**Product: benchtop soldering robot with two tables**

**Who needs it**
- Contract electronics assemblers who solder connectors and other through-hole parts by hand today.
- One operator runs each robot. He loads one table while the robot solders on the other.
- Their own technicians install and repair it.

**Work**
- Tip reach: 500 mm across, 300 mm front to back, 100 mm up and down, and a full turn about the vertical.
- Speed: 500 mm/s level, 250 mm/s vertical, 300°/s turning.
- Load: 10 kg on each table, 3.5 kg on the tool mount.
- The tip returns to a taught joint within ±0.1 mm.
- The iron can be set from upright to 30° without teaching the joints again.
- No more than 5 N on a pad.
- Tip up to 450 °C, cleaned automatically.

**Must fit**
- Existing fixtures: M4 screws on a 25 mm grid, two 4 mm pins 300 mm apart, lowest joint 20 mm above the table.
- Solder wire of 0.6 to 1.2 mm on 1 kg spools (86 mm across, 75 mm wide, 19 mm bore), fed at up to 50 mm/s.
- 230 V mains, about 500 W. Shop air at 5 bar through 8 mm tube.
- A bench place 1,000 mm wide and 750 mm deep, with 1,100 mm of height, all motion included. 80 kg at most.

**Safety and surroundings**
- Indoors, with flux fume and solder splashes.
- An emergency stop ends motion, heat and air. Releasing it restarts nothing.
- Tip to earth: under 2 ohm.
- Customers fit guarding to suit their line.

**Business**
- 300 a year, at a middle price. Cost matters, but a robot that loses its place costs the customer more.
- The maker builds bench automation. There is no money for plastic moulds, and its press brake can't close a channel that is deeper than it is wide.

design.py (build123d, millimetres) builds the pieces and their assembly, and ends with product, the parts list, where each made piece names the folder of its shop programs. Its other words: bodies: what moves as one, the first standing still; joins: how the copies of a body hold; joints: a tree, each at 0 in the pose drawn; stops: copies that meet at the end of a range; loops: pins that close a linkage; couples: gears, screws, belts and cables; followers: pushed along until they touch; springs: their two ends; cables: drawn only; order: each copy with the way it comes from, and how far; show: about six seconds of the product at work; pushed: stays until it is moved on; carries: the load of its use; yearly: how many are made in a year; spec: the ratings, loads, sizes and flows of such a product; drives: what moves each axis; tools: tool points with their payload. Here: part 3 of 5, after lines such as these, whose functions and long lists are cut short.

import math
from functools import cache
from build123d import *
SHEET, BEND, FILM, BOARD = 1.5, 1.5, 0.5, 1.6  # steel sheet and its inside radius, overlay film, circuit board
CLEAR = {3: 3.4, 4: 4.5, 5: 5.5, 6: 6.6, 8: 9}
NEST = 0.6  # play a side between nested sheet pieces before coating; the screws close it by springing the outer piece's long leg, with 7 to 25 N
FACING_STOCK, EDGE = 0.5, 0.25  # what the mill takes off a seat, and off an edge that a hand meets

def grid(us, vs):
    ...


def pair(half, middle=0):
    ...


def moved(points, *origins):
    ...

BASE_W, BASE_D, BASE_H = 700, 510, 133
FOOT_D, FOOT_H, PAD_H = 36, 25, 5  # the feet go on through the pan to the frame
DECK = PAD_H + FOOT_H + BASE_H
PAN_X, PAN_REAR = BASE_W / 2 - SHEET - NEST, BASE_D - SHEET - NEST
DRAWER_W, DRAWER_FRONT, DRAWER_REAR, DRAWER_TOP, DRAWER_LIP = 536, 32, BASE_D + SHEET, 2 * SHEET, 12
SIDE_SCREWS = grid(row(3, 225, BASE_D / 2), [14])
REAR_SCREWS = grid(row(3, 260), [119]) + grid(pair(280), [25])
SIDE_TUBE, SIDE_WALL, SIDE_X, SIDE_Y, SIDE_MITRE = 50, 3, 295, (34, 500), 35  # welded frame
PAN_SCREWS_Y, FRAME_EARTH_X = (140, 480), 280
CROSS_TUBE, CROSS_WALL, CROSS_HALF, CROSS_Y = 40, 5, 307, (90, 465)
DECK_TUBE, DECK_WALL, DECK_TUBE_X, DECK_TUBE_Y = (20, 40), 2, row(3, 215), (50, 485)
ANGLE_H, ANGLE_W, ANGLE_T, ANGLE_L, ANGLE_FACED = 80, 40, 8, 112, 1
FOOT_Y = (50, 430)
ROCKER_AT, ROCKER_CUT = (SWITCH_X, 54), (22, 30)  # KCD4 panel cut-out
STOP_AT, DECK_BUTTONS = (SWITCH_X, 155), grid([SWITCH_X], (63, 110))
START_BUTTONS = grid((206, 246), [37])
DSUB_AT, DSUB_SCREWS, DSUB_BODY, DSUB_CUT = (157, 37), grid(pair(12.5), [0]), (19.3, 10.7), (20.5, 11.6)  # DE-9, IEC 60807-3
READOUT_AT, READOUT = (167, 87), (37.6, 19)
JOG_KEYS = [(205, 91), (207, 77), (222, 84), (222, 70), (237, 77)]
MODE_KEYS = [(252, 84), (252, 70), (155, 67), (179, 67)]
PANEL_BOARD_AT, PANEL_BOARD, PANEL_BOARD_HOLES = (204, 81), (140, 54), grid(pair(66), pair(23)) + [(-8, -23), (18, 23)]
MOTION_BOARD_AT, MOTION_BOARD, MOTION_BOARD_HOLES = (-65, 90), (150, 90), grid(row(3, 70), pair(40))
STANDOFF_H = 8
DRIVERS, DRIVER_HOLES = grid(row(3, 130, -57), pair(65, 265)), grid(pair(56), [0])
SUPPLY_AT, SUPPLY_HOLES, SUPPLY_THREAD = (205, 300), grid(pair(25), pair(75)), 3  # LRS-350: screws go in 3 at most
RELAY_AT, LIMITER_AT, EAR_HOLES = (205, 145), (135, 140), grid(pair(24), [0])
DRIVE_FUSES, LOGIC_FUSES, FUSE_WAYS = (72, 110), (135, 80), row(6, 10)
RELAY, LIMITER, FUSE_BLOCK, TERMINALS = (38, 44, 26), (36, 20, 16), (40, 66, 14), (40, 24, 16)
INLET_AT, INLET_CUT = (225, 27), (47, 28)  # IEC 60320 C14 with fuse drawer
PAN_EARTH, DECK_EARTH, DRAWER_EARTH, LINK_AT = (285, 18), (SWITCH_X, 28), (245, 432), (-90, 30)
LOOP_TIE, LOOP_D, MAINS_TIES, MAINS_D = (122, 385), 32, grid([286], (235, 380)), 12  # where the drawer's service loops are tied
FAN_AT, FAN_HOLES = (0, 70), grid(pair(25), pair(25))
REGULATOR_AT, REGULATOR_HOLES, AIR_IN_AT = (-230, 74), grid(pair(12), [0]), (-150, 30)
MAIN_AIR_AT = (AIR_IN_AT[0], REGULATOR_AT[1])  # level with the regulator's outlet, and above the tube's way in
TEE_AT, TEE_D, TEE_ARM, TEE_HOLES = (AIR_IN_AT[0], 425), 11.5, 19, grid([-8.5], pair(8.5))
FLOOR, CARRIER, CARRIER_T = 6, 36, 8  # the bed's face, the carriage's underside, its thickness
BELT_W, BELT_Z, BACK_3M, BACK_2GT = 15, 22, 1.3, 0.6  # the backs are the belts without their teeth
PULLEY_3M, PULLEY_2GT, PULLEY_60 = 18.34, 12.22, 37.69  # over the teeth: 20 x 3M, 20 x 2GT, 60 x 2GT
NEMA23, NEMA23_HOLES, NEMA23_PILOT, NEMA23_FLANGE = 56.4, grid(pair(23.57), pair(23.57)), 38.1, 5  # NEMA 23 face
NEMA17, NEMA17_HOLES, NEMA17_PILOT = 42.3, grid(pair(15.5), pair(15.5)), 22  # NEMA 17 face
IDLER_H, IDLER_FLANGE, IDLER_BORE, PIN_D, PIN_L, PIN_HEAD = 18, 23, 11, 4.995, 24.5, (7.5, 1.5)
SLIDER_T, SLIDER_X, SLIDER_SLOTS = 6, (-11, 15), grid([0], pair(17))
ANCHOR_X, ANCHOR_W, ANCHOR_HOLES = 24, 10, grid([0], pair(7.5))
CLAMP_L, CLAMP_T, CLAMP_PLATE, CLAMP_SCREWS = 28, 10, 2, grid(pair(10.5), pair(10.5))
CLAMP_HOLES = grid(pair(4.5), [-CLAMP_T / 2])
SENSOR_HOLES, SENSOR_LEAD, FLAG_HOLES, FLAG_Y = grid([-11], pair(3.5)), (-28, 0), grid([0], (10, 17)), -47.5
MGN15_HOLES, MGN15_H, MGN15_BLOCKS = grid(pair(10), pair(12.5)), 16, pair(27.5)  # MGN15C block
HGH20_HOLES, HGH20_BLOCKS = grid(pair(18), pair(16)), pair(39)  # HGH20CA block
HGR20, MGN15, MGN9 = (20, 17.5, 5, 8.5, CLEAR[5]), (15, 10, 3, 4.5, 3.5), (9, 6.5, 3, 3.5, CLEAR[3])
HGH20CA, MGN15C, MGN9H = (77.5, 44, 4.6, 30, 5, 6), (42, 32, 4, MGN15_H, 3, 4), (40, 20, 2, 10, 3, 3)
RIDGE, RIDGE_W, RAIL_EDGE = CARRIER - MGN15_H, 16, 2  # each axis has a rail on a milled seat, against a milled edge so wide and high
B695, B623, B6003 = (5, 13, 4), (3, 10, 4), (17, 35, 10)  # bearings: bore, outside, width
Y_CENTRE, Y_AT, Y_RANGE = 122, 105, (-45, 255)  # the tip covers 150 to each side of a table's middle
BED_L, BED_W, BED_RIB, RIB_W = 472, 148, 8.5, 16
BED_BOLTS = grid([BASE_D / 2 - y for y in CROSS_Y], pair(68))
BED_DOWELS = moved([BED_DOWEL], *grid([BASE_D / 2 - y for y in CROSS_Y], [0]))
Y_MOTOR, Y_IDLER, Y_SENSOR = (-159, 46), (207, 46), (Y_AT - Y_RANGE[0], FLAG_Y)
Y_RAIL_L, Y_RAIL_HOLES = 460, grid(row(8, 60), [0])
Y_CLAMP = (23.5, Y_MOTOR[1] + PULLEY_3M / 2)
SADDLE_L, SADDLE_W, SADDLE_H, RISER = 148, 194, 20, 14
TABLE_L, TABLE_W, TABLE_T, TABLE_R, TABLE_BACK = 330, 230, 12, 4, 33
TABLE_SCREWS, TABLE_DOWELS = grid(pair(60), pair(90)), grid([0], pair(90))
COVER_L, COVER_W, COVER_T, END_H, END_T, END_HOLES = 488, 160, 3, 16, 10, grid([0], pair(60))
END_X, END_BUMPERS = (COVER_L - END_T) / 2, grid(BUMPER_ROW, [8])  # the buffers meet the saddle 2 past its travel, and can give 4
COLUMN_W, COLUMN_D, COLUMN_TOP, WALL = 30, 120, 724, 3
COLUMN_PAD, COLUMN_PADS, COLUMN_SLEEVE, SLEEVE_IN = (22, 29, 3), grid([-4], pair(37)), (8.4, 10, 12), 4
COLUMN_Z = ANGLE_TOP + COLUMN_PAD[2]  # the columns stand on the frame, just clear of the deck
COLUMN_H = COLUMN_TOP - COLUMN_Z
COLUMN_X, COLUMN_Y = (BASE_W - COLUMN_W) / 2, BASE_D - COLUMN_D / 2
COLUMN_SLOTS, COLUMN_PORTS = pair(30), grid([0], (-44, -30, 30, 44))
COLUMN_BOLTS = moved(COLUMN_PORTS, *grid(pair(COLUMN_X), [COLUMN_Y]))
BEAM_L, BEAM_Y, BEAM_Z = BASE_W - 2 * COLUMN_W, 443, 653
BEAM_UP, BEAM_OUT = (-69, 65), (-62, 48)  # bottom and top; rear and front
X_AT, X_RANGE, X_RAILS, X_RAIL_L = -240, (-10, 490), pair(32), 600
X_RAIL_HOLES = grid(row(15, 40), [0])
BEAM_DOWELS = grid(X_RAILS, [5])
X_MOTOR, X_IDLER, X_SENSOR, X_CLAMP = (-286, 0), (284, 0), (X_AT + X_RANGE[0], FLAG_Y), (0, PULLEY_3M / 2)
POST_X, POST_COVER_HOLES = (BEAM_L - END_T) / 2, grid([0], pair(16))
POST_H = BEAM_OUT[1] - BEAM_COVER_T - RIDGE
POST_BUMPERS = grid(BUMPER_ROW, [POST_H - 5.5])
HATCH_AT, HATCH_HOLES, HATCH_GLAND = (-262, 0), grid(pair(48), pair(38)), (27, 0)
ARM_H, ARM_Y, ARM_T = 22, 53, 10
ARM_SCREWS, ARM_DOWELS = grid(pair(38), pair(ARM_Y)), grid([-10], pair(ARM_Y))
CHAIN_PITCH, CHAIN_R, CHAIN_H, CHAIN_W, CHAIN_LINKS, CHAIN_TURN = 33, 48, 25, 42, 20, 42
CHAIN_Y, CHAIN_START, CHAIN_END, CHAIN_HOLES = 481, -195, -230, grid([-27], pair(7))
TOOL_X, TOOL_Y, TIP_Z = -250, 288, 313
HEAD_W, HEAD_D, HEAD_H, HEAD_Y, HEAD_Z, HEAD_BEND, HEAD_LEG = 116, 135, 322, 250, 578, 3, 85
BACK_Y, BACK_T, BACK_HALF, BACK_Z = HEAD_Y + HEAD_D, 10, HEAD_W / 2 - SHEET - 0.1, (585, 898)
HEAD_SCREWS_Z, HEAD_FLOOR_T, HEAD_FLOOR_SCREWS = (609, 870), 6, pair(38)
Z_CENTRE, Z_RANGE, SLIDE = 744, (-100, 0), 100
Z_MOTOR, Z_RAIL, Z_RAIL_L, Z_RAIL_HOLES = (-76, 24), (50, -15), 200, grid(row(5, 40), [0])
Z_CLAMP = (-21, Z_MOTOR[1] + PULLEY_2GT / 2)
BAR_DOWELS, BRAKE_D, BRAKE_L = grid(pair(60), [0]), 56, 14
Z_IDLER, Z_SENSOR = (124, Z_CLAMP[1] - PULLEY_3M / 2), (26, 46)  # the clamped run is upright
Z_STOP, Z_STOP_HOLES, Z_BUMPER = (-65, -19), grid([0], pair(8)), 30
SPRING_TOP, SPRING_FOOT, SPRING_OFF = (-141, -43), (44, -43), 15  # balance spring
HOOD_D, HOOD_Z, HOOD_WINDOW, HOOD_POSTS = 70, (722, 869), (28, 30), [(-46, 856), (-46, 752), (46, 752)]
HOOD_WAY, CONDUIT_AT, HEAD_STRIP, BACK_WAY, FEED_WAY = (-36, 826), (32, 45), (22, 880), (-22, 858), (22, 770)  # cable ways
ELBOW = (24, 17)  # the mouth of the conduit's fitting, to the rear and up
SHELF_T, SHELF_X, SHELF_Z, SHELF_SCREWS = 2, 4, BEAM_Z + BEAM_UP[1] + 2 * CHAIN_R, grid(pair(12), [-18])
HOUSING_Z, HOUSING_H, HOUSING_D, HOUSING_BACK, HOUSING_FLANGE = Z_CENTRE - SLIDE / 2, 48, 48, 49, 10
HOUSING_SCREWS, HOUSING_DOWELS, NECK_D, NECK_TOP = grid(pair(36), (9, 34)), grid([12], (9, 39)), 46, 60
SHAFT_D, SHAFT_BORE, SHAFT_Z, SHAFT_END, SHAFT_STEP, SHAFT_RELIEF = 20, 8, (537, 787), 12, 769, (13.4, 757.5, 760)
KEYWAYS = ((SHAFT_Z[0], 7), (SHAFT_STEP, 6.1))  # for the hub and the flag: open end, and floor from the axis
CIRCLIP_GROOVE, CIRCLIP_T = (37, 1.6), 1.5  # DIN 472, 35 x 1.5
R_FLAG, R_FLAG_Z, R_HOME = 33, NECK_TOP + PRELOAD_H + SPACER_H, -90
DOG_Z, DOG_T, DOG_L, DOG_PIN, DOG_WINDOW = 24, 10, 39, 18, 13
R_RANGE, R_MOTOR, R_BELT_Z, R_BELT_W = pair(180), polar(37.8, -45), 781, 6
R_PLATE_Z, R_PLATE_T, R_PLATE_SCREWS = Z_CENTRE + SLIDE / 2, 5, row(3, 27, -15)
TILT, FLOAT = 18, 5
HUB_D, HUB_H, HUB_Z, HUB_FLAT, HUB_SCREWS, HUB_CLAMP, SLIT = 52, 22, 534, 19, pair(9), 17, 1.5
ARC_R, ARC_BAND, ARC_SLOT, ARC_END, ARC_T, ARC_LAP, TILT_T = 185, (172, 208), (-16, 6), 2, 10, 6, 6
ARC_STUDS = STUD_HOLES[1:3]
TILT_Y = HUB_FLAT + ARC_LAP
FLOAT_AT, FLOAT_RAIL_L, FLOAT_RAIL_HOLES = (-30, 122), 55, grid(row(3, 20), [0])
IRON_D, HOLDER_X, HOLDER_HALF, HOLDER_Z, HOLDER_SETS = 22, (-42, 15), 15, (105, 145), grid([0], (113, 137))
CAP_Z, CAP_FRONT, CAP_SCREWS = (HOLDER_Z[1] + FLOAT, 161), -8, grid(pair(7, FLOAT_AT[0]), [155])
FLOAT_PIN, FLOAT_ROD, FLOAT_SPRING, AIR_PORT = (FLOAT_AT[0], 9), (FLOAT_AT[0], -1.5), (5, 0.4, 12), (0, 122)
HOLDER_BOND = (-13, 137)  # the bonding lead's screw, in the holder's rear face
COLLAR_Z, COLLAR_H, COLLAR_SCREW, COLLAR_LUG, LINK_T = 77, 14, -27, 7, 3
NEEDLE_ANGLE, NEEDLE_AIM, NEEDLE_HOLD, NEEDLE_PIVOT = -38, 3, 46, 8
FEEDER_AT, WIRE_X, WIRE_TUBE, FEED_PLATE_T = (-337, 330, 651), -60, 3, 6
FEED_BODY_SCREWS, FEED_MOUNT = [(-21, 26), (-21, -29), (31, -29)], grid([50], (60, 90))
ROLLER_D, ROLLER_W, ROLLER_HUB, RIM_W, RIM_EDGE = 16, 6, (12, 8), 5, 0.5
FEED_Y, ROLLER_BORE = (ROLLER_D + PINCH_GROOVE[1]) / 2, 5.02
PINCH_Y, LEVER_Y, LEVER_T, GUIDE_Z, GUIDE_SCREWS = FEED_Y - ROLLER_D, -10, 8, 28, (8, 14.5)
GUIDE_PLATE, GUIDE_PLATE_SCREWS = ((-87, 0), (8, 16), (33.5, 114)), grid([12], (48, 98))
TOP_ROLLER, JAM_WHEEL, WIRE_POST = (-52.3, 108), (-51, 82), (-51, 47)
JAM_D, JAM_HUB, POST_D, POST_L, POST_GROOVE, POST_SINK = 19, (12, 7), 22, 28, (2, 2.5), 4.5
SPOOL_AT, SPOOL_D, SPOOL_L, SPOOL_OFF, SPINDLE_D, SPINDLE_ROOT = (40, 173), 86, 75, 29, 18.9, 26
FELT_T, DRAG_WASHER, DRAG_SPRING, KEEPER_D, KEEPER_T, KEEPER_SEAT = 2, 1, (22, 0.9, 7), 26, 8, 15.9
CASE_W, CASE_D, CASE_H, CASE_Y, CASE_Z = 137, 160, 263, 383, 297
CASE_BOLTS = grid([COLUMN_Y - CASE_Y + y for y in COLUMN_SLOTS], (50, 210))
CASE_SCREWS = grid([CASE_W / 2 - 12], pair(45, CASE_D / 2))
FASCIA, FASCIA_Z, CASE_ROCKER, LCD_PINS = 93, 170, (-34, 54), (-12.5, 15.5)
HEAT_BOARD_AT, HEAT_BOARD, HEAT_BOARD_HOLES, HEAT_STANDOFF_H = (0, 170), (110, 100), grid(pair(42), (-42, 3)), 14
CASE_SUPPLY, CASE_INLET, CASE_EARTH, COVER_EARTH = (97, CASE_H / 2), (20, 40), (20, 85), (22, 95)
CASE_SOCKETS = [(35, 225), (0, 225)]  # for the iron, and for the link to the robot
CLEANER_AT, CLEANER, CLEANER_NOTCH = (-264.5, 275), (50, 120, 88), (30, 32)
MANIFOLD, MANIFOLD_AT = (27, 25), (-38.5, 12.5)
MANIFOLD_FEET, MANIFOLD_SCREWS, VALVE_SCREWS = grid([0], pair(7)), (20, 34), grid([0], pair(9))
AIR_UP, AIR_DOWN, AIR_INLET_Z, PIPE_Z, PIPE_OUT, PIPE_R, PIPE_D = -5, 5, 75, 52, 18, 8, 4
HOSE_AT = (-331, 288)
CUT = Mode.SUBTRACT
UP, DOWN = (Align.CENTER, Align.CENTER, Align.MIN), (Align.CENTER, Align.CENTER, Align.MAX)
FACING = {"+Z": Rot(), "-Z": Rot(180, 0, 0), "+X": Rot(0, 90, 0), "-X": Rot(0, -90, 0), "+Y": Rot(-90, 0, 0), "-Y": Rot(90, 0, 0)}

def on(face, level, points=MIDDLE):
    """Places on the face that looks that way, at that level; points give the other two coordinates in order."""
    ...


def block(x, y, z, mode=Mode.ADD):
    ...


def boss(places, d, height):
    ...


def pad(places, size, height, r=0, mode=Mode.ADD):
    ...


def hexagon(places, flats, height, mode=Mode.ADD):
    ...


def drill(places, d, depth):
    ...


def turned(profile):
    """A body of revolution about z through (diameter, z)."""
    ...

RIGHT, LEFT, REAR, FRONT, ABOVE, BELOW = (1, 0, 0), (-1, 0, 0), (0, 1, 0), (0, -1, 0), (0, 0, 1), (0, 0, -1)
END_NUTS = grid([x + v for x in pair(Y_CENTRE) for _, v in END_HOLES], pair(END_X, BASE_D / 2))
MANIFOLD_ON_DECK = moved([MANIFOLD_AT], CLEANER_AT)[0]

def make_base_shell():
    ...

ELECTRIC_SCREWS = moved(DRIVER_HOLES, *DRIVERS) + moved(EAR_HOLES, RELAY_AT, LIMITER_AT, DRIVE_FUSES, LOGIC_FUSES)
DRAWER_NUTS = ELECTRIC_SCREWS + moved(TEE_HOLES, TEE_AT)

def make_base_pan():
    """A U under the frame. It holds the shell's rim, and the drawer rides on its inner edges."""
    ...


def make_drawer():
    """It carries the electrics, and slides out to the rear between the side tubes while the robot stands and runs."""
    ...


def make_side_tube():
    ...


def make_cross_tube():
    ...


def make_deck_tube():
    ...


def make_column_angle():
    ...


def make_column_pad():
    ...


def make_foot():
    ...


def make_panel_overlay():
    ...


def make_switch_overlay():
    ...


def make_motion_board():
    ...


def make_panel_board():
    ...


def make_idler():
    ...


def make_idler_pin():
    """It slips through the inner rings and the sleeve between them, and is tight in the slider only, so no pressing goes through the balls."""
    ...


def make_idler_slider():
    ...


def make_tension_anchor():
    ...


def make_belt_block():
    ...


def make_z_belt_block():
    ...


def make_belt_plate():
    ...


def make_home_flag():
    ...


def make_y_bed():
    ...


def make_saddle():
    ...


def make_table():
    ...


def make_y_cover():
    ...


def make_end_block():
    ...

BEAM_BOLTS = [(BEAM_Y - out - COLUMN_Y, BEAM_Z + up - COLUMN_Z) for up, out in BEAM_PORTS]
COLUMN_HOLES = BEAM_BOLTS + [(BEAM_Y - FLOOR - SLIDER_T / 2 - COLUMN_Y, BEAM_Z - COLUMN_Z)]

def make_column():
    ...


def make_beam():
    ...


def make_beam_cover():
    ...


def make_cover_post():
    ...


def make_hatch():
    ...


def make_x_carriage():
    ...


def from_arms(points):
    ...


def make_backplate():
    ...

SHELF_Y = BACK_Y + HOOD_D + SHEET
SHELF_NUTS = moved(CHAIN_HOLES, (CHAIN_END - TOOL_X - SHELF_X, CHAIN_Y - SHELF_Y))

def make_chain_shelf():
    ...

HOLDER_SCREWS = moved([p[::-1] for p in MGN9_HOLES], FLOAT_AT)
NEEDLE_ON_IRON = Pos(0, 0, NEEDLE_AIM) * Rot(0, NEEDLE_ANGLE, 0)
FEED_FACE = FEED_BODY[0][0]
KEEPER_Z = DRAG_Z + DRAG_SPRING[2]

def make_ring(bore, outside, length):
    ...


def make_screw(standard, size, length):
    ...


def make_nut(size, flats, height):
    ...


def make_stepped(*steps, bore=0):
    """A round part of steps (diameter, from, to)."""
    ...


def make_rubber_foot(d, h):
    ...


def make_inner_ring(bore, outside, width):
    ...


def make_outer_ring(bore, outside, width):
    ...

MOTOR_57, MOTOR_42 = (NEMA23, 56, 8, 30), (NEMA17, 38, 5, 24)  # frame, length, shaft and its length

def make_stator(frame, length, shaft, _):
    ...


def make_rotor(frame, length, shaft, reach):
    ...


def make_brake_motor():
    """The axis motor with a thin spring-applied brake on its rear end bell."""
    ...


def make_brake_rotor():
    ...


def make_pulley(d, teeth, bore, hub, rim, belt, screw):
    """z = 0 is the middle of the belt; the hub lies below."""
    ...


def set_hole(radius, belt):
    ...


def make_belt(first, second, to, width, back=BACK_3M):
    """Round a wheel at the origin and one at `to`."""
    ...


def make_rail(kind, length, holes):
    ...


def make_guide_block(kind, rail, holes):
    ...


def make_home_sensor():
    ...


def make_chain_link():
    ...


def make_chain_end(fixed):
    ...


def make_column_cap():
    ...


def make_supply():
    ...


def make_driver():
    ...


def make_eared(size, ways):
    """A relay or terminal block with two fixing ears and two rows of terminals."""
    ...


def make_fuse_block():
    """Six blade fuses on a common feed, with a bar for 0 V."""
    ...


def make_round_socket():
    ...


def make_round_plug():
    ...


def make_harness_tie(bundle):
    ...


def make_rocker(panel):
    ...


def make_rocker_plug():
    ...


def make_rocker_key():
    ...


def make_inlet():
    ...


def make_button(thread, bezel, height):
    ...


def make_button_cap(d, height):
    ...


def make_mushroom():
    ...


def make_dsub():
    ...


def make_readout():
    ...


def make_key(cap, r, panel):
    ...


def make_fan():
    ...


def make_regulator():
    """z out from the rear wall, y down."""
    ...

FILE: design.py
def make_main_air_valve():
    """z out from the rear wall, y down. Air comes in at the left and leaves below; without current the outlet vents at the right."""
    with BuildPart() as valve:
        pad(on("+Z", 0), (34, 24), 38, 2)
        ports = on("-X", -17, [(0, 22)]) + on("+Y", 12, [(0, 22)]) + on("+X", 17, [(0, 22)])
        boss(ports, 8, 12)
        drill([p * Pos(0, 0, 12) for p in ports], 4, 10)
        drill(on("-Z", 0, REGULATOR_HOLES), 4, 8)
    return valve.part


def make_valve():
    with BuildPart() as valve:
        Box(22, MANIFOLD[1], 14, align=UP)
        drill(on("+Z", 14, VALVE_SCREWS), CLEAR[3], 14)
        boss(on("+Z", 14), 7, 28)  # armature tube
        drill(on("-Z", 0, grid((AIR_UP, AIR_DOWN), [0])), 2.5, 6)
    return valve.part


def make_valve_coil():
    with BuildPart() as solenoid:
        pad(on("+Z", 14), (17, 12), 29, 2)
        drill(on("-Z", 14), 7, 28)
    return solenoid.part


def make_tee():
    ports = on("+Y", 0) + on("-Y", 0) + on("-X", 0)
    with BuildPart() as tee:
        boss(ports, TEE_D - 0.5, TEE_ARM)
        block((-12, 2), pair(12), pair(TEE_D / 2))
        drill(on("+Z", TEE_D / 2, TEE_HOLES), 3.2, TEE_D)
        drill([p * Pos(0, 0, TEE_ARM) for p in ports], 4, 13)
        drill(on("+Y", TEE_ARM), 3, 2 * TEE_ARM)
        drill(on("-X", -TEE_ARM), 2.8, TEE_ARM)
    return tee.part


def make_fitting(tube, bore):
    with BuildPart() as fitting:
        hexagon(on("+Z", 0), 8, 5)
        boss(on("+Z", 5), 8, 9)
        boss(on("-Z", 0), 5, 3.5)
        drill(on("+Z", 14), bore, 18)
        drill(on("+Z", 14), tube, 10)
    return fitting.part


IRON_TAIL = Pos(0, 0, 156) * Rot(0, 35, 0)


def make_iron():
    with BuildPart() as iron:
        turned([(6.5, 18), (10, 18), (13, 22), (13, 56), (17, 56), (17, 64), (IRON_D, 66), (IRON_D, HOLDER_Z[1]), (IRON_D + 3, HOLDER_Z[1]),
                (IRON_D + 3, 162), (IRON_D - 4, 165), (0, 165), (0, 42), (6.5, 42)])  # the end cap stops on the holder
        block((IRON_D / 2 - 0.5, IRON_D), pair(IRON_D), HOLDER_Z, CUT)  # flat for the set screws
        boss([IRON_TAIL], 12, 24)  # plug and strain relief
        hexagon([IRON_TAIL * Pos(0, 0, 16)], 13, 5)
        boss([IRON_TAIL], 8.5, 44)
        drill(on("-Y", -IRON_D / 2, [AIR_PORT]), 3, IRON_D / 2)  # cooling air goes in here and out through the nut
        drill(on("+Z", AIR_PORT[1] + 2), 4, AIR_PORT[1] - 56)
        drill(on("+Y", 9, [(0, 60)]), 3, 9)
    return iron.part


def make_tip():
    with BuildPart() as tip:
        turned([(0, 0), (1.4, 0), (6.5, 13), (6.5, 42), (0, 42)])
    return tip.part


def make_needle():
    with BuildPart() as needle:
        turned([(1.3, 7), (1.8, 7), (1.8, 24), (5, 27), (5, 62), (WIRE_TUBE, 62), (WIRE_TUBE, 54), (1.3, 54)])
        hexagon(on("+Z", 28), 6, 7)
        drill(on("+Z", 36), 1.3, 9)
    return needle.part


def make_float_sensor():
    with BuildPart() as sensor:
        pad(on("+Z", 0, [(0, 3)]), (22, 15), 7, 2)
        drill(on("+Z", 7, grid(pair(7), [0])), CLEAR[3], 7)
    return sensor.part


def make_encoder_shaft():
    with BuildPart() as shaft:
        boss(on("+Z", -12), 5, 31)
        boss(on("+Z", -9), 18, 1)  # code disc
        block((2, 5), pair(3), (7, 19), CUT)
    return shaft.part


def make_encoder():
    with BuildPart() as encoder:
        turned([(0, -16), (24, -16), (24, 0), (8, 0), (8, 5), (5.06, 5), (5.06, -7.9), (19, -7.9), (19, -9.1), (5.06, -9.1), (5.06, -13), (0, -13)])
    return encoder.part


def make_conduit_elbow():
    with BuildPart() as elbow:
        add(make_stepped((20, -8, 0), (28, 0, 3), bore=16))
        with BuildLine(Plane.YZ):
            FilletPolyline((0, 0), (0, ELBOW[1]), ELBOW, radius=13.5)
        with BuildSketch():
            Circle(12.5)
            Circle(8, mode=CUT)
        sweep()
    return elbow.part


def make_conduit_tie():
    with BuildPart() as tie:
        block((0, 3), pair(10), pair(10))
        with Locations(Pos(14, 0, 0) * Rot(-21, 0, 0)):
            Cylinder(12, 5)
            Cylinder(10.6, 30, mode=CUT)
    return tie.part


# ======== Where things stand
def frame(origin, x, z):
    return Location(Plane(origin, x_dir=x, z_dir=z))


def at(place, places):
    return [place * p for p in places]


def spot(place, x=0, y=0, z=0):
    return [round(v, 4) for v in (place * Pos(x, y, z)).position]


def way(place, x=0, y=0, z=1):
    return [round(v, 6) for v in (place * Pos(x, y, z)).position - place.position]


BASE = Pos(0, 0, PAD_H + FOOT_H)
Y_FRAMES = [BASE * frame((x, BASE_D / 2, SHEET + SIDE_TUBE + CROSS_TUBE - FACING_STOCK + BED_RIB), FRONT, ABOVE) for x in pair(Y_CENTRE)]
X_FRAME = frame((0, BEAM_Y, BEAM_Z), RIGHT, FRONT)
Z_FRAME = frame((TOOL_X, BACK_Y - BACK_T + FLOOR, Z_CENTRE), BELOW, FRONT)
AXES, FRAMES = ("Y1", "Y2", "X", "Z"), (*Y_FRAMES, X_FRAME, Z_FRAME)
CARRIERS = [f * Pos(x, 0, CARRIER) for f, x in zip(FRAMES, (Y_AT, Y_AT, X_AT, 0))]
MOTORS = [f * Pos(*p) for f, p in zip(FRAMES, (Y_MOTOR, Y_MOTOR, X_MOTOR, Z_MOTOR))]
PULLEYS = [m * Pos(0, 0, BELT_Z) for m in MOTORS]
SLIDERS = [f * Pos(*p, FLOOR) for f, p in zip(FRAMES, (Y_IDLER, Y_IDLER, X_IDLER, Z_IDLER))]
IDLERS = [s * Pos(0, 0, BELT_Z - FLOOR - IDLER_H / 2) for s in SLIDERS]
IDLER_BEARINGS = [i * Pos(0, 0, z) for i in IDLERS for z in (0, IDLER_H - B695[2])]
SENSORS = [f * Pos(*p, FLOOR) for f, p in zip(FRAMES, (Y_SENSOR, Y_SENSOR, X_SENSOR, Z_SENSOR))]
CLAMPS = [c * Pos(*p, BELT_Z - CARRIER) for c, p in zip(CARRIERS, (Y_CLAMP, Y_CLAMP, X_CLAMP, Z_CLAMP))]
BELT_PLATES = [c * Pos(0, back) * FACING["+Y"] for c, back in zip(CLAMPS, (BACK_3M, BACK_3M, BACK_3M, BACK_2GT))]
FLAGS = [c * Pos(0, FLAG_Y) for c in CARRIERS[:3]] + [CARRIERS[3] * Pos(*Z_SENSOR) * Rot(0, 0, 180)]
Y_DECKS = [frame((x, BASE_D / 2, DECK), FRONT, ABOVE) for x in pair(Y_CENTRE)]
END_BLOCKS = [d * Rot(0, 0, a) * Pos(END_X, 0) for d in Y_DECKS for a in (0, 180)]
COLUMNS = [Pos(0, COLUMN_Y, COLUMN_Z) * Rot(0, 0, a) * Pos(COLUMN_X, 0) for a in (180, 0)]
POSTS = [X_FRAME * Rot(0, 0, a) * Pos(POST_X, 0, RIDGE) for a in (0, 180)]
HATCH, = at(X_FRAME, on("-Z", BEAM_OUT[0], [HATCH_AT]))
TOOL, HEAD, HOOD = Pos(TOOL_X, TOOL_Y, 0), Pos(TOOL_X, HEAD_Y, 0), Pos(TOOL_X, BACK_Y, 0)
SHELF = Pos(TOOL_X + SHELF_X, SHELF_Y, SHELF_Z)
HOUSING = TOOL * Pos(0, 0, HOUSING_Z)
R_BEARINGS = [HOUSING, HOUSING * Pos(0, 0, NECK_TOP - B6003[2])]
R_PULLEY, DOG = TOOL * Pos(0, 0, R_BELT_Z) * Rot(0, 0, 90), HOUSING * frame((HOUSING_D / 2, 0, DOG_Z), REAR, RIGHT)
R_SENSOR = HOUSING * Pos(0, R_FLAG, HOUSING_H)
R_DRIVE, R_PINION = at(TOOL, on("-Z", R_PLATE_Z + R_PLATE_T, [R_MOTOR]) + on("-Z", R_BELT_Z, [R_MOTOR]))
HUB = TOOL * Pos(0, 0, HUB_Z + HUB_H / 2)
IRON = TOOL * Pos(0, 0, TIP_Z) * Rot(0, TILT, 0)
FLOAT_RAIL = IRON * frame((FLOAT_AT[0], TILT_Y, FLOAT_AT[1]), ABOVE, FRONT)
NEEDLE = IRON * NEEDLE_ON_IRON
NEEDLE_BLOCK = NEEDLE * Pos(0, 0, NEEDLE_HOLD)
FEEDER = Pos(*FEEDER_AT)
FEED_DRIVE, FEED_ROLLER, PINCH, PIVOT, SPINDLE = at(FEEDER, on("-X", FEED_FACE, [(FEED_Y, 0)]) + on("-X", WIRE_X, [(FEED_Y, 0), (PINCH_Y, 0)])
                                                    + on("-X", FEED_FACE, [(LEVER_Y, -GUIDE_Z)]) + on("-X", 0, [SPOOL_AT]))
ROLLER, WHEEL, POST, ENCODER, THUMB = at(FEEDER, on("-Y", 0, [TOP_ROLLER, JAM_WHEEL, WIRE_POST]) + on("-Y", GUIDE_PLATE[1][1], [JAM_WHEEL])
                                         + on("-Y", LEVER_Y - 4, [(FEED_FACE - LEVER_T / 2, GUIDE_Z)]))
LEVER, KEEPER = FEEDER * frame((FEED_FACE - 0.1, LEVER_Y, -GUIDE_Z), ABOVE, LEFT), SPINDLE * Pos(0, 0, KEEPER_Z)
NOZZLES = at(FEEDER, on("+Z", 5 - GUIDE_Z, [(WIRE_X, 0)]) + on("-Z", GUIDE_Z - 5, [(WIRE_X, 0)]))
CASE = Pos(-(BASE_W + CASE_W) / 2, CASE_Y, CASE_Z)
BOX, MANIFOLD_PLACE = Pos(*CLEANER_AT, DECK), Pos(*MANIFOLD_ON_DECK, DECK)

PANEL_FACE, HEAT_FACE = STANDOFF_H, HEAT_STANDOFF_H
ROCKERS = at(BASE, on("-Y", -FILM, [ROCKER_AT])) + at(CASE, on("-Y", 0, [CASE_ROCKER]))
STARTS, PUSHES, (STOP,) = at(BASE, on("-Y", -FILM, START_BUTTONS)), on("+Z", DECK + FILM, DECK_BUTTONS), on("+Z", DECK + FILM, [STOP_AT])
BEHIND_PANEL, BEHIND_SHEET = on("-Z", -FILM - SHEET) + on("-Z", -SHEET)
GLAND = HATCH * Pos(*HATCH_GLAND, SHEET)
IRON_SOCKET, *LINK_SOCKETS = at(CASE, on("+Y", CASE_D, CASE_SOCKETS)) + at(BASE, on("+Y", DRAWER_REAR, [LINK_AT]))
ROCKER_PLUGS = [r * Pos(0, y, -17) for r in ROCKERS for y in pair(6)]
DRAWER = BASE * Pos(0, 0, DRAWER_TOP)
FRAME_TOP = PAD_H + FOOT_H + SHEET + SIDE_TUBE + CROSS_TUBE
FRAME_EARTH = Pos(FRAME_EARTH_X, CROSS_Y[0], FRAME_TOP)
TEE = DRAWER * Pos(*TEE_AT, TEE_D / 2)
CONDUIT = HOOD * Pos(*CONDUIT_AT, HOOD_Z[1])
EARTHED = ("Base pan", "Base shell", "Controller case", "Controller cover", "Drawer")
EARTHS = (at(BASE, on("+Z", 0, [PAN_EARTH]) + on("-Z", BASE_H, [DECK_EARTH]))
          + at(CASE, on("-Y", CASE_D, [CASE_EARTH]) + on("+X", -CASE_W / 2, [COVER_EARTH])) + at(BASE, on("+Z", SHEET, [DRAWER_EARTH])))
HEAD_STRIP_PLACE, = at(HOOD, on("-Y", -BACK_T, [HEAD_STRIP]))  # under the front cover, through which no cable passes


@cache
def chain_pins(travel):
    """The drag chain's pins (x, z) from its fixed end, with the head that far from where it is drawn."""
    def path(s, straight):
        a = min(max(s - straight, 0) / CHAIN_R, math.pi)
        return (min(s, straight) + CHAIN_R * math.sin(a) - max(s - straight - math.pi * CHAIN_R, 0), CHAIN_R * (1 - math.cos(a)))

    straight = CHAIN_LINKS * CHAIN_PITCH / 3
    for _ in range(12):
        s, pins = 0, [(0, 0)]
        for _ in range(CHAIN_LINKS):
            for _ in range(8):
                s += CHAIN_PITCH - math.dist(path(s, straight), pins[-1])
            pins.append(path(s, straight))
        straight += (CHAIN_END + travel - CHAIN_START - pins[-1][0]) / 2
    return pins


def chain_angles(travel):
    pins = chain_pins(travel)
    return [abs(math.degrees(math.atan2(b[1] - a[1], b[0] - a[0]))) for a, b in zip(pins, pins[1:])]


def chain_bends(travel):
    angles = chain_angles(travel)
    return [b - a for a, b in zip([0] + angles, angles)]


CHAIN = Pos(CHAIN_START, CHAIN_Y, BEAM_Z + BEAM_UP[1] + CHAIN_H / 2)
CHAIN_HEAD = CHAIN * Pos(CHAIN_END - CHAIN_START, 0, 2 * CHAIN_R)
LINKS = [CHAIN * Pos(x, 0, z) * Rot(0, -a, 0) for (x, z), a in zip(chain_pins(0), chain_angles(0))]

# ======== Small hardware, by what it is for: (part, places)
# Set screws, shoulder screws, the thumb screw, the locknut, and all screws of rails, drives and moving bodies have medium thread locker.
SCREW_STANDARDS = {"Cap screw": "ISO4762", "Button screw": "ISO7380", "Countersunk screw": "ISO10642", "Hexagon screw": "ISO4017", "Set screw": "ISO4026"}
HARDWARE = {
    "feet": ("Cap screw M6x12", at(BASE, on("+Z", SHEET + SIDE_WALL, grid(pair(SIDE_X), FOOT_Y)))),
    "bed dowels": ("Dowel 4x12", [f * p for f in Y_FRAMES for p in on("+Z", -BED_RIB - 5, BED_DOWELS)]),
    "frame washer": ("Toothed washer", [FRAME_EARTH]),
    "frame earth": ("Button screw M4x8", [FRAME_EARTH * Pos(0, 0, 1.3)]),
    "drawer nuts": ("Clinch nut M3", at(BASE, on("-Z", SHEET, DRAWER_NUTS))),
    "rim nuts": ("Clinch nut M4", at(BASE, on("-X", PAN_X - SHEET, SIDE_SCREWS) + on("+X", SHEET - PAN_X, SIDE_SCREWS))),
    "rear nuts": ("Clinch nut M4", at(BASE, on("-Y", BASE_D - SHEET, REAR_SCREWS))),
    "pan": ("Button screw M4x6", at(BASE, on("-Z", 0, grid(pair(SIDE_X), PAN_SCREWS_Y)) + on("+X", BASE_W / 2, SIDE_SCREWS) + on("-X", -BASE_W / 2, SIDE_SCREWS))),
    "drawer": ("Button screw M4x6", at(BASE, on("+Y", DRAWER_REAR, REAR_SCREWS))),
    "electrics": ("Button screw M3x6", at(DRAWER, on("+Z", 3, ELECTRIC_SCREWS))),
    "air tee": ("Cap screw M3x16", at(DRAWER, on("+Z", TEE_D, moved(TEE_HOLES, TEE_AT)))),
    "supply washers": ("Washer M4", at(BASE, on("-Z", SHEET, moved(SUPPLY_HOLES, SUPPLY_AT)))),
    "supply": ("Button screw M4x5", at(BASE, on("-Z", SHEET - 0.8, moved(SUPPLY_HOLES, SUPPLY_AT)))),
    "motion standoffs": ("Standoff M3x8", at(BASE, on("+Z", SHEET, moved(MOTION_BOARD_HOLES, MOTION_BOARD_AT)))),
    "motion board": ("Button screw M3x6", at(BASE, on("+Z", SHEET + STANDOFF_H + BOARD, moved(MOTION_BOARD_HOLES, MOTION_BOARD_AT)))),
    "fan": ("Button screw M4x20", at(BASE, on("+Y", DRAWER_REAR, moved(FAN_HOLES, FAN_AT)))),
    "fan nuts": ("Nut M4", at(BASE, on("-Y", BASE_D - 15, moved(FAN_HOLES, FAN_AT)))),
    "regulator": ("Button screw M4x8", at(BASE, on("-Y", BASE_D, moved(REGULATOR_HOLES, REGULATOR_AT, MAIN_AIR_AT)))),  # and the main air valve
    "air grommet": ("Grommet", at(BASE, on("+Y", DRAWER_REAR, [AIR_IN_AT]))),
    "hose grommet": ("Grommet", on("+Z", DECK, [HOSE_AT])),
    "deck nuts": ("Clinch nut M4", on("-Z", DECK - SHEET, END_NUTS)),
    "panel standoffs": ("Standoff M3x8", at(BASE, on("+Y", 0, moved(PANEL_BOARD_HOLES, PANEL_BOARD_AT)))),
    "panel board": ("Button screw M3x6", at(BASE, on("+Y", PANEL_FACE + BOARD, moved(PANEL_BOARD_HOLES, PANEL_BOARD_AT)))),
    "pendant socket": ("Jack screw", at(BASE, on("-Y", -FILM - 1, moved(DSUB_SCREWS, DSUB_AT)))),
    "pendant nuts": ("Nut M3", [p * Rot(0, 0, 30) for p in at(BASE, on("+Y", SHEET, moved(DSUB_SCREWS, DSUB_AT)))]),
    "manifold": ("Button screw M4x8", at(MANIFOLD_PLACE, on("-Z", -SHEET, MANIFOLD_FEET))),
    "cleaner box": ("Nut M4", at(MANIFOLD_PLACE, on("-X", -MANIFOLD[0] / 2, grid([0], MANIFOLD_SCREWS)))),
    "valve": ("Cap screw M3x20", at(MANIFOLD_PLACE, on("+Z", CLEANER[2] + 14, VALVE_SCREWS))),
    "cleaner air": ("Tube fitting", at(MANIFOLD_PLACE, on("-X", -MANIFOLD[0] / 2, [(0, AIR_INLET_Z)]))),
    "columns": ("Cap screw M8x30", on("-Z", DECK - SHEET - ANGLE_T, COLUMN_BOLTS)),
    "column sleeves": ("Locating sleeve", [c * p for c in COLUMNS for p in on("+Z", -COLUMN_PAD[2] - SLEEVE_IN, COLUMN_PORTS[::3])]),
    "beam dowels": ("Dowel 4x12", at(X_FRAME, on("+X", BEAM_L / 2 - 7, BEAM_DOWELS) + on("-X", 7 - BEAM_L / 2, BEAM_DOWELS))),
    "beam": ("Cap screw M6x16", [c * p for c in COLUMNS for p in on("+X", WALL - COLUMN_W / 2, BEAM_BOLTS)]),
    "column plugs": ("Hole plug", [c * p for c in COLUMNS for p in on("+X", COLUMN_W / 2, COLUMN_HOLES)]),
    "X rail": ("Cap screw M3x12", at(X_FRAME, on("+Z", RIDGE + MGN15[1] - MGN15[3], moved(X_RAIL_HOLES, *grid([0], X_RAILS))))),
    "X blocks": ("Cap screw M3x8", at(CARRIERS[2], on("+Z", 4.5, moved(MGN15_HOLES, *grid(MGN15_BLOCKS, X_RAILS))))),
    "posts": ("Cap screw M4x25", [f * p for f in POSTS for p in on("+Z", POST_H - 6, grid([0], X_RAILS))]),
    "X stops": ("Rubber stop", [f * p for f in POSTS for p in on("-X", -END_T / 2, POST_BUMPERS)]),
    "beam cover": ("Countersunk screw M3x8", at(X_FRAME, on("+Z", BEAM_OUT[1], moved(POST_COVER_HOLES, *grid(pair(POST_X - 1), [0]))))),
    "hatch": ("Button screw M3x6", at(HATCH, on("+Z", SHEET, HATCH_HOLES))),
    "chain start": ("Button screw M4x8", at(CHAIN, on("+Z", 2.5 - CHAIN_H / 2, CHAIN_HOLES))),
    "chain end": ("Button screw M4x8", at(CHAIN_HEAD, on("+Z", 2.5 - CHAIN_H / 2, CHAIN_HOLES))),
    "arm dowels": ("Dowel 4x12", at(CARRIERS[2], on("+Z", ARM_H - 7, ARM_DOWELS))),
    "backplate": ("Cap screw M5x16", at(Z_FRAME, on("+Z", FLOOR - 5.3, from_arms(ARM_SCREWS)))),
    "bar dowels": ("Dowel 4x12", at(Z_FRAME, on("+Z", FLOOR - 7, moved(BAR_DOWELS, Z_RAIL)))),
    "Z rail": ("Cap screw M3x25", at(Z_FRAME, on("+Z", RIDGE + MGN15[1] - MGN15[3], moved(Z_RAIL_HOLES, Z_RAIL)))),
    "Z blocks": ("Cap screw M3x8", at(CARRIERS[3], on("+Z", 4.5, moved(MGN15_HOLES, *grid(MGN15_BLOCKS, [Z_RAIL[1]]))))),
    "stop block": ("Cap screw M4x30", at(Z_FRAME, on("+Z", CARRIER - 7, moved(Z_STOP_HOLES, Z_STOP)))),
    "upper stop": ("Rubber stop", at(Z_FRAME, on("+X", Z_STOP[0] + END_T / 2, [(Z_STOP[1], Z_BUMPER)]))),
    "lower stop": ("Rubber stop", at(Z_FRAME, on("-X", Z_CENTRE - BACK_Z[0], [(Z_STOP[1], Z_BUMPER)]))),
    "upper post": ("Spring post", at(Z_FRAME, on("+Z", FLOOR, [SPRING_TOP]))),
    "lower post": ("Spring post", at(Z_FRAME, on("-Z", CARRIER, [SPRING_FOOT]))),
    "head floor": ("Button screw M4x12", at(HOOD, on("-Z", BACK_Z[0] - HEAD_FLOOR_T, grid(HEAD_FLOOR_SCREWS, [-BACK_T / 2])))),
    "head cover": ("Button screw M3x8", at(HOOD, [p for f, s in (("+X", 1), ("-X", -1)) for p in on(f, s * HEAD_W / 2, grid([-BACK_T / 2], HEAD_SCREWS_Z))])),
    "head terminals": ("Cap screw M3x8", at(HEAD_STRIP_PLACE, on("+Z", 3, EAR_HOLES))),
    "hood posts": ("Hood standoff", at(HOOD, on("+Y", 0, HOOD_POSTS))),
    "hood": ("Button screw M4x8", at(HOOD, on("+Y", HOOD_D + SHEET, HOOD_POSTS))),
    "hood nuts": ("Clinch nut M4", at(SHELF, on("-Y", -SHEET, SHELF_SCREWS))),
    "hood grommets": ("Grommet", at(HOOD, on("-X", -HEAD_W / 2, moved([FEED_WAY], (0, 0), (0, 16))))),
    "hood trim": ("Edge trim", at(HOOD, on("+Y", HOOD_D + SHEET, [HOOD_WAY]))),
    "shelf": ("Button screw M4x6", at(SHELF, on("+Y", SHELF_T, SHELF_SCREWS))),
    "shelf nuts": ("Clinch nut M4", at(SHELF, on("-Z", -SHELF_T, SHELF_NUTS))),
    "circlips": ("Circlip", at(HOUSING, on("-Z", B6003[2] + CIRCLIP_T) + on("+Z", NECK_TOP - B6003[2] - CIRCLIP_T))),
    "dog pin": ("Dowel 4x16", [DOG * Pos(0, DOG_PIN, -6.5)]),
    "housing dowels": ("Dowel 4x12", at(HOUSING, on("-Y", HOUSING_BACK + 7, HOUSING_DOWELS))),
    "housing": ("Cap screw M5x16", at(HOUSING, on("-Y", HOUSING_BACK - HOUSING_FLANGE, HOUSING_SCREWS))),
    "R sensor": ("Button screw M3x8", at(R_SENSOR, on("+Z", 3, SENSOR_HOLES))),
    "R plate": ("Cap screw M4x12", at(TOOL, on("+Z", R_PLATE_Z + R_PLATE_T, grid(R_PLATE_SCREWS, [HOUSING_BACK + CARRIER_T / 2])))),
    "R motor": ("Cap screw M3x8", at(R_DRIVE, on("+Z", R_PLATE_T, NEMA17_HOLES))),
    "R pinion": ("Set screw M3x4", at(R_PINION, set_hole(6, R_BELT_W))),
    "R pulley": ("Set screw M4x5", at(R_PULLEY, set_hole(SHAFT_END / 2 + 4.5, R_BELT_W))),
    "hub": ("Cap screw M5x25", at(HUB, on("-Y", -9, [(HUB_CLAMP, 0)]))),
    "hub key": ("Dowel 4x16", at(HUB, on("+Y", KEYWAYS[0][1] + 0.5))),
    "arc": ("Cap screw M4x12", at(HUB, on("+Y", TILT_Y, grid(HUB_SCREWS, [0])))),
    "tilt studs": ("Cap screw M5x25", at(IRON, on("+Y", TILT_Y + TILT_T, ARC_STUDS))),
    "tilt nuts": ("Knurled nut M5", at(IRON, on("-Y", TILT_Y - ARC_T, ARC_STUDS))),
    "float rail": ("Cap screw M3x8", at(FLOAT_RAIL, on("+Z", MGN9[1] - MGN9[3], FLOAT_RAIL_HOLES))),
    "holder": ("Cap screw M3x25", at(IRON, on("-Y", 7.5 - HOLDER_HALF, HOLDER_SCREWS))),
    "spring cap": ("Cap screw M3x12", at(IRON, on("+Y", TILT_Y + TILT_T, CAP_SCREWS))),
    "float sensor": ("Cap screw M3x12", at(IRON, on("-Y", CAP_FRONT - 7, CAP_SCREWS))),
    "iron": ("Set screw M4x5", at(IRON, on("+X", IRON_D / 2 + 4.5, HOLDER_SETS))),
    "iron air": ("Orifice fitting", at(IRON, on("-Y", -HOLDER_HALF, [AIR_PORT]))),
    "collar": ("Cap screw M4x16", at(IRON, on("-Y", -COLLAR_LUG - LINK_T, [(COLLAR_SCREW, COLLAR_Z)]))),
    "needle block": ("Cap screw M4x12", at(NEEDLE_BLOCK, on("-Y", -COLLAR_LUG - LINK_T, [(NEEDLE_PIVOT, 0)]))),
    "needle": ("Set screw M3x4", at(NEEDLE_BLOCK, on("-X", -6.5))),
    "feeder body": ("Cap screw M4x12", at(FEEDER, on("+X", FEED_PLATE_T, FEED_BODY_SCREWS + GUIDE_PLATE_SCREWS))),
    "spindle": ("Cap screw M6x16", at(FEEDER, on("+X", FEED_PLATE_T, [SPOOL_AT]))),
    "feeder": ("Cap screw M4x40", at(FEEDER, on("-X", 0, FEED_MOUNT))),
    "feed motor": ("Countersunk screw M3x8", at(FEED_DRIVE, on("+Z", 0, NEMA17_HOLES))),
    "wire guides": ("Cap screw M3x25", at(FEEDER, on("-X", FEED_FACE - 18, grid(GUIDE_SCREWS, pair(GUIDE_Z))))),
    "wire outlet": ("Wire fitting", at(FEEDER, on("-Z", -GUIDE_Z - 5, [(WIRE_X, 0)]))),
    "pinch axle": ("Cap screw M3x12", [PINCH * Pos(0, 0, B623[2] / 2)]),
    "roller axle": ("Cap screw M3x16", [ROLLER * Pos(0, 0, B623[2] / 2)]),
    "wire post": ("Cap screw M4x30", [POST * Pos(0, 0, POST_L - GUIDE_PLATE[1][0] - POST_SINK)]),
    "feed roller": ("Set screw M3x4", at(FEED_ROLLER, on("+X", ROLLER_HUB[0] / 2, [(0, -(ROLLER_W + ROLLER_HUB[1]) / 2)]))),
    "jam wheel": ("Set screw M3x4", at(WHEEL, on("+X", JAM_HUB[0] / 2, [(0, -ROLLER_W)]))),
    "spool collar": ("Set screw M4x5", at(KEEPER, on("+X", KEEPER_SEAT / 2 + 5, [(0, KEEPER_T / 2)]))),
    "case": ("Button screw M5x8", at(CASE, on("-X", CASE_W / 2 - SHEET - 1, CASE_BOLTS))),
    "case washers": ("Washer M5", at(CASE, on("-X", CASE_W / 2 - SHEET, CASE_BOLTS))),
    "case nuts": ("Clinch nut M3", at(CASE, on("-Z", CASE_H - 2 * SHEET - NEST, CASE_SCREWS) + on("+Z", 2 * SHEET + NEST, CASE_SCREWS))),
    "case cover": ("Button screw M3x6", at(CASE, on("+Z", CASE_H, CASE_SCREWS) + on("-Z", 0, CASE_SCREWS))),
    "case supply washers": ("Washer M4", at(CASE, on("-X", -CASE_W / 2, moved(SUPPLY_HOLES, CASE_SUPPLY)))),
    "case supply": ("Button screw M4x5", at(CASE, on("-X", -CASE_W / 2 - 0.8, moved(SUPPLY_HOLES, CASE_SUPPLY)))),
    "heater standoffs": ("Standoff M3x14", at(CASE, on("+Y", 0, moved(HEAT_BOARD_HOLES, HEAT_BOARD_AT)))),
    "heater board": ("Button screw M3x6", at(CASE, on("+Y", HEAT_FACE + BOARD, moved(HEAT_BOARD_HOLES, HEAT_BOARD_AT)))),
    "iron bond": ("Button screw M3x6", at(IRON, on("+Y", HOLDER_HALF, [HOLDER_BOND]))),
}
for sheet, stud in zip(EARTHED, EARTHS):
    HARDWARE |= {f"{sheet} washer": ("Toothed washer", [stud * Pos(0, 0, SHEET)]), f"{sheet} earth": ("Nut M4", [stud * Pos(0, 0, SHEET + 1.3)])}
for k, axis in enumerate(AXES):
    HARDWARE |= {
        f"{axis} motor": ("Cap screw M4x10", at(MOTORS[k], on("-Z", -NEMA23_FLANGE, NEMA23_HOLES))),
        f"{axis} pulley": ("Set screw M4x5", at(PULLEYS[k], set_hole(8.5, BELT_W))),
        f"{axis} slider": ("Cap screw M4x12", at(SLIDERS[k], on("+Z", SLIDER_T, SLIDER_SLOTS))),
        f"{axis} anchor": ("Cap screw M3x12", at(SLIDERS[k], on("+Z", SLIDER_T, moved(ANCHOR_HOLES, (ANCHOR_X, 0))))),
        f"{axis} tension": ("Hexagon screw M3x20" if k < 2 else "Cap screw M3x20", at(SLIDERS[k], on("+X", ANCHOR_X + ANCHOR_W / 2, [(0, SLIDER_T / 2)]))),
        f"{axis} sensor": ("Button screw M3x8", at(SENSORS[k], on("+Z", 3, SENSOR_HOLES))),
        f"{axis} clamp": ("Button screw M3x8", at(BELT_PLATES[k], on("+Z", CLAMP_PLATE, CLAMP_SCREWS))),
        f"{axis} belt block": ("Cap screw M4x10", at(CLAMPS[k], on("+Z", CARRIER - BELT_Z + CARRIER_T - 4.3, CLAMP_HOLES))),
        f"{axis} flag": ("Button screw M3x8", at(FLAGS[k], on("-Z", -SHEET, FLAG_HOLES))),
    }
for k, axis in enumerate(AXES[:3]):
    HARDWARE[f"{axis} grommet"] = ("Bed grommet", [SENSORS[k] * Pos(*SENSOR_LEAD)])
for k, axis in enumerate(AXES[:2]):
    ends = END_BLOCKS[2 * k:2 * k + 2]
    HARDWARE |= {
        f"{axis} bed": ("Cap screw M5x20", at(FRAMES[k], on("+Z", FLOOR, BED_BOLTS))),
        f"{axis} rail": ("Cap screw M5x20", at(FRAMES[k], on("+Z", FLOOR + HGR20[1] - HGR20[3], Y_RAIL_HOLES))),
        f"{axis} blocks": ("Cap screw M5x10", at(CARRIERS[k], on("+Z", CARRIER_T - 3, moved(HGH20_HOLES, *grid(HGH20_BLOCKS, [0]))))),
        f"{axis} dowels": ("Dowel 4x12", at(CARRIERS[k], on("+Z", SADDLE_H - 7, TABLE_DOWELS))),
        f"{axis} table": ("Cap screw M5x16", at(CARRIERS[k], on("+Z", SADDLE_H + TABLE_T - 5.5, TABLE_SCREWS))),
        f"{axis} cover": ("Button screw M4x25", [e * p for e in ends for p in on("+Z", END_H + COVER_T, END_HOLES)]),
        f"{axis} stops": ("Rubber stop", [e * p for e in ends for p in on("-X", -END_T / 2, END_BUMPERS)]),
    }
SCREWS = sorted({part for part, _ in HARDWARE.values() if " screw " in part})


def places_of(part):
    return [p for name, places in HARDWARE.values() if name == part for p in places]


def screws(part):
    kind, size = part.split(" M")
    return [p * make_screw(SCREW_STANDARDS[kind], *map(int, size.split("x"))) for p in places_of(part)]


def each(places, piece):
    return [p * piece for p in places]


if __name__ == "__main__":
    assembly = Compound(children=[
        BASE * make_base_pan(),  # Base pan-1
        BASE * make_base_shell(),  # Base shell-1
        BASE * make_drawer(),  # Drawer-1
        *each(at(BASE, on("+Z", SHEET + SIDE_TUBE / 2, grid(pair(SIDE_X), [0]))), make_side_tube()),  # Side tube
        *each(at(BASE, on("+Z", SHEET + SIDE_TUBE + CROSS_TUBE / 2, grid([0], CROSS_Y))), make_cross_tube()),  # Cross tube
        *each(on("+Z", DECK - SHEET - DECK_TUBE[1] / 2, grid(DECK_TUBE_X, [0])), make_deck_tube()),  # Deck tube
        *each([Pos(0, COLUMN_Y, DECK - SHEET) * Rot(0, 0, a) * Pos(CROSS_HALF, 0) * FACING["-Z"] for a in (180, 0)], make_column_angle()),  # Column angle
        *each(on("+Z", PAD_H, grid(pair(SIDE_X), FOOT_Y)), make_foot()),  # Foot
        *each(on("+Z", PAD_H, grid(pair(SIDE_X), FOOT_Y)), make_rubber_foot(34, PAD_H)),  # Foot pad
        BASE * make_panel_overlay(),  # Panel overlay-1
        BASE * make_switch_overlay(),  # Switch overlay-1
        BASE * Pos(*MOTION_BOARD_AT, SHEET + STANDOFF_H) * make_motion_board(),  # Motion board-1
        *each(at(BASE, on("-Y", PANEL_FACE + BOARD, [PANEL_BOARD_AT])), make_panel_board()),  # Panel board
        *each(at(BASE, on("-Y", PANEL_FACE, [READOUT_AT])), make_readout()),  # Readout
        *each(at(BASE, on("-Y", PANEL_FACE, JOG_KEYS)), make_key((11, 11), 5.4, PANEL_FACE)),  # Jog key
        *each(at(BASE, on("-Y", PANEL_FACE, MODE_KEYS)), make_key((11, 11), 5.4, PANEL_FACE)),  # Mode key
        *each(at(BASE, on("-Y", -FILM, [DSUB_AT])), make_dsub()),  # Pendant socket
        *each(STARTS, make_button(16, 20, 2.5)),  # Start button
        STARTS[0] * make_button_cap(14, 3),  # Blue lens-1
        STARTS[1] * make_button_cap(14, 3),  # Amber lens-1
        *each([p * BEHIND_PANEL for p in STARTS], make_nut(16, 19, 3)),  # Start button nut
        *each(PUSHES, make_button(19, 27, 5)),  # Deck button
        PUSHES[0] * make_button_cap(21, 8),  # Green lens-1
        PUSHES[1] * make_button_cap(21, 8),  # Orange lens-1
        *each([p * BEHIND_PANEL for p in PUSHES], make_nut(19, 22, 3)),  # Deck button nut
        STOP * make_button(22, 30, 7),  # Stop switch-1
        STOP * make_mushroom(),  # Stop mushroom-1
        STOP * BEHIND_PANEL * make_nut(22, 27, 5),  # Stop switch nut-1
        *each(ROCKERS, make_rocker(FILM + SHEET)),  # Mains switch
        *each(ROCKERS, make_rocker_key()),  # Mains rocker
        *each(ROCKER_PLUGS, make_rocker_plug()),  # Rocker plug
        *each([DRAWER * Pos(*SUPPLY_AT), CASE * frame((SHEET - CASE_W / 2, *CASE_SUPPLY), REAR, RIGHT)], make_supply()),  # Power supply
        *each([DRAWER * Pos(x, y) * Rot(0, 0, 180 * (k % 2)) for k, (x, y) in enumerate(DRIVERS)], make_driver()),  # Stepper driver
        DRAWER * Pos(*RELAY_AT) * make_eared(RELAY, 5),  # Stop relay-1
        DRAWER * Pos(*LIMITER_AT) * make_eared(LIMITER, 2),  # Inrush limiter-1
        *each(at(DRAWER, on("+Z", 0, [DRIVE_FUSES, LOGIC_FUSES])), make_fuse_block()),  # Fuse block
        HEAD_STRIP_PLACE * make_eared(TERMINALS, 8),  # Terminal block-1
        IRON_SOCKET * make_round_socket(),  # Iron socket-1
        IRON_SOCKET * make_round_plug(),  # Iron plug-1
        *each(LINK_SOCKETS, make_round_socket()),  # Link socket
        *each(LINK_SOCKETS, make_round_plug()),  # Link plug
        *each([p * BEHIND_SHEET for p in (IRON_SOCKET, *LINK_SOCKETS)], make_nut(16, 19, 3)),  # Socket nut
        *each(on("-Z", FRAME_TOP - FACING_STOCK, [LOOP_TIE]), make_harness_tie(LOOP_D)),  # Harness tie
        *each(on("+Z", FRAME_TOP - CROSS_TUBE, MAINS_TIES), make_harness_tie(MAINS_D)),  # Lead tie

        *each(at(BASE, on("+Y", DRAWER_REAR, [INLET_AT])) + at(CASE, on("+Y", CASE_D, [CASE_INLET])), make_inlet()),  # Mains inlet
        *each(EARTHS, make_stepped((4, 0, 12))),  # Earth stud
        *each([p * Pos(0, 0, SHEET + 0.5) for p in EARTHS] + [FRAME_EARTH * Pos(0, 0, 0.5)], make_ring(4.3, 10, 0.8)),  # Earth tag
        *each(at(BASE, on("-Y", BASE_D, [FAN_AT])), make_fan()),  # Fan
        *each(at(BASE, on("+Y", DRAWER_REAR, [REGULATOR_AT])), make_regulator()),  # Air regulator
        *each(at(BASE, on("+Y", DRAWER_REAR, [MAIN_AIR_AT])), make_main_air_valve()),  # Main air valve
        TEE * make_tee(),  # Air tee-1
        *each(MOTORS[:3], make_stator(*MOTOR_57)),  # Axis motor
        *each(MOTORS[:3], make_rotor(*MOTOR_57)),  # Axis rotor
        MOTORS[3] * make_brake_motor(),  # Brake motor-1
        MOTORS[3] * make_brake_rotor(),  # Brake rotor-1
        *each(PULLEYS[:3], make_pulley(PULLEY_3M, 20, 8, 18, 24, BELT_W, 4)),  # Drive pulley
        PULLEYS[3] * make_pulley(PULLEY_2GT, 20, 8, 18, 18, BELT_W, 4),  # Z pulley-1
        *each(PULLEYS[:2], make_belt(PULLEY_3M, PULLEY_3M, (Y_IDLER[0] - Y_MOTOR[0], 0), BELT_W)),  # Y belt
        PULLEYS[2] * make_belt(PULLEY_3M, PULLEY_3M, (X_IDLER[0] - X_MOTOR[0], 0), BELT_W),  # X belt-1
        PULLEYS[3] * make_belt(PULLEY_2GT, PULLEY_3M, (Z_IDLER[0] - Z_MOTOR[0], Z_IDLER[1] - Z_MOTOR[1]), BELT_W, BACK_2GT),  # Z belt-1
        *each(SLIDERS, make_idler_slider()),  # Idler slider
        *each([p * Pos(ANCHOR_X, 0) for p in SLIDERS], make_tension_anchor()),  # Tension anchor
        *each([p * Pos(0, 0, SLIDER_T) for p in SLIDERS], make_ring(5.1, 7.5, 1)),  # Idler shim
        *each(IDLERS, make_idler()),  # Idler
        *each([p * Pos(0, 0, B695[2]) for p in IDLERS], make_ring(5.1, 7, IDLER_H - 2 * B695[2])),  # Idler sleeve
        *each([p * Pos(0, 0, IDLER_H) for p in IDLERS], make_idler_pin()),  # Idler pin
        *each(IDLER_BEARINGS, make_inner_ring(*B695)),  # Idler bearing inner
        *each(IDLER_BEARINGS, make_outer_ring(*B695)),  # Idler bearing outer
        *each(CLAMPS[:3], make_belt_block()),  # Belt block
        CLAMPS[3] * make_z_belt_block(),  # Z belt block-1
        *each(BELT_PLATES, make_belt_plate()),  # Belt plate
        *each(SENSORS + [R_SENSOR], make_home_sensor()),  # Home sensor
        *each(FLAGS, make_home_flag()),  # Home flag
        *each(Y_FRAMES, make_y_bed()),  # Y bed
        *each([f * Pos(0, 0, FLOOR) for f in Y_FRAMES], make_rail(HGR20, Y_RAIL_L, Y_RAIL_HOLES)),  # Y rail
        *each([f * Pos(Y_AT + x, 0, FLOOR) for f in Y_FRAMES for x in HGH20_BLOCKS], make_guide_block(HGH20CA, HGR20, HGH20_HOLES)),  # Y block
        *each(CARRIERS[:2], make_saddle()),  # Saddle
        *each([c * Pos(-TABLE_BACK, 0, SADDLE_H) for c in CARRIERS[:2]], make_table()),  # Table
        *each(END_BLOCKS, make_end_block()),  # End block
        *each([d * Pos(0, 0, END_H) for d in Y_DECKS], make_y_cover()),  # Y cover
        *each(COLUMNS, make_column()),  # Column
        *each([c * p for c in COLUMNS for p in on("+Z", -COLUMN_PAD[2], COLUMN_PADS)], make_column_pad()),  # Column pad
        *each([c * Pos(0, 0, COLUMN_H) for c in COLUMNS], make_column_cap()),  # Column cap
        X_FRAME * make_beam(),  # Beam-1
        X_FRAME * Pos(0, 0, RIDGE + POST_H) * make_beam_cover(),  # Beam cover-1
        *each(POSTS, make_cover_post()),  # Cover post
        HATCH * make_hatch(),  # Hatch-1
        GLAND * make_stepped((12, -8, 0), (17, 0, 3.5), (12, 3.5, 5.5), (16.8, 5.5, 17), (13, 17, 22), bore=6),  # Cable gland-1
        GLAND * BEHIND_SHEET * make_nut(12, 17, 4),  # Gland nut-1
        *each([X_FRAME * Pos(0, y, RIDGE) for y in X_RAILS], make_rail(MGN15, X_RAIL_L, X_RAIL_HOLES)),  # X rail
        *each([X_FRAME * Pos(X_AT + x, y, RIDGE) for y, x in grid(X_RAILS, MGN15_BLOCKS)], make_guide_block(MGN15C, MGN15, MGN15_HOLES)),  # X block
        CARRIERS[2] * make_x_carriage(),  # X carriage-1
        CHAIN * make_chain_end(True),  # Chain fixed end-1
        *each(LINKS, make_chain_link()),  # Chain link
        CHAIN_HEAD * make_chain_end(False),  # Chain moving end-1
        SHELF * make_chain_shelf(),  # Chain shelf-1
        Z_FRAME * make_backplate(),  # Backplate-1
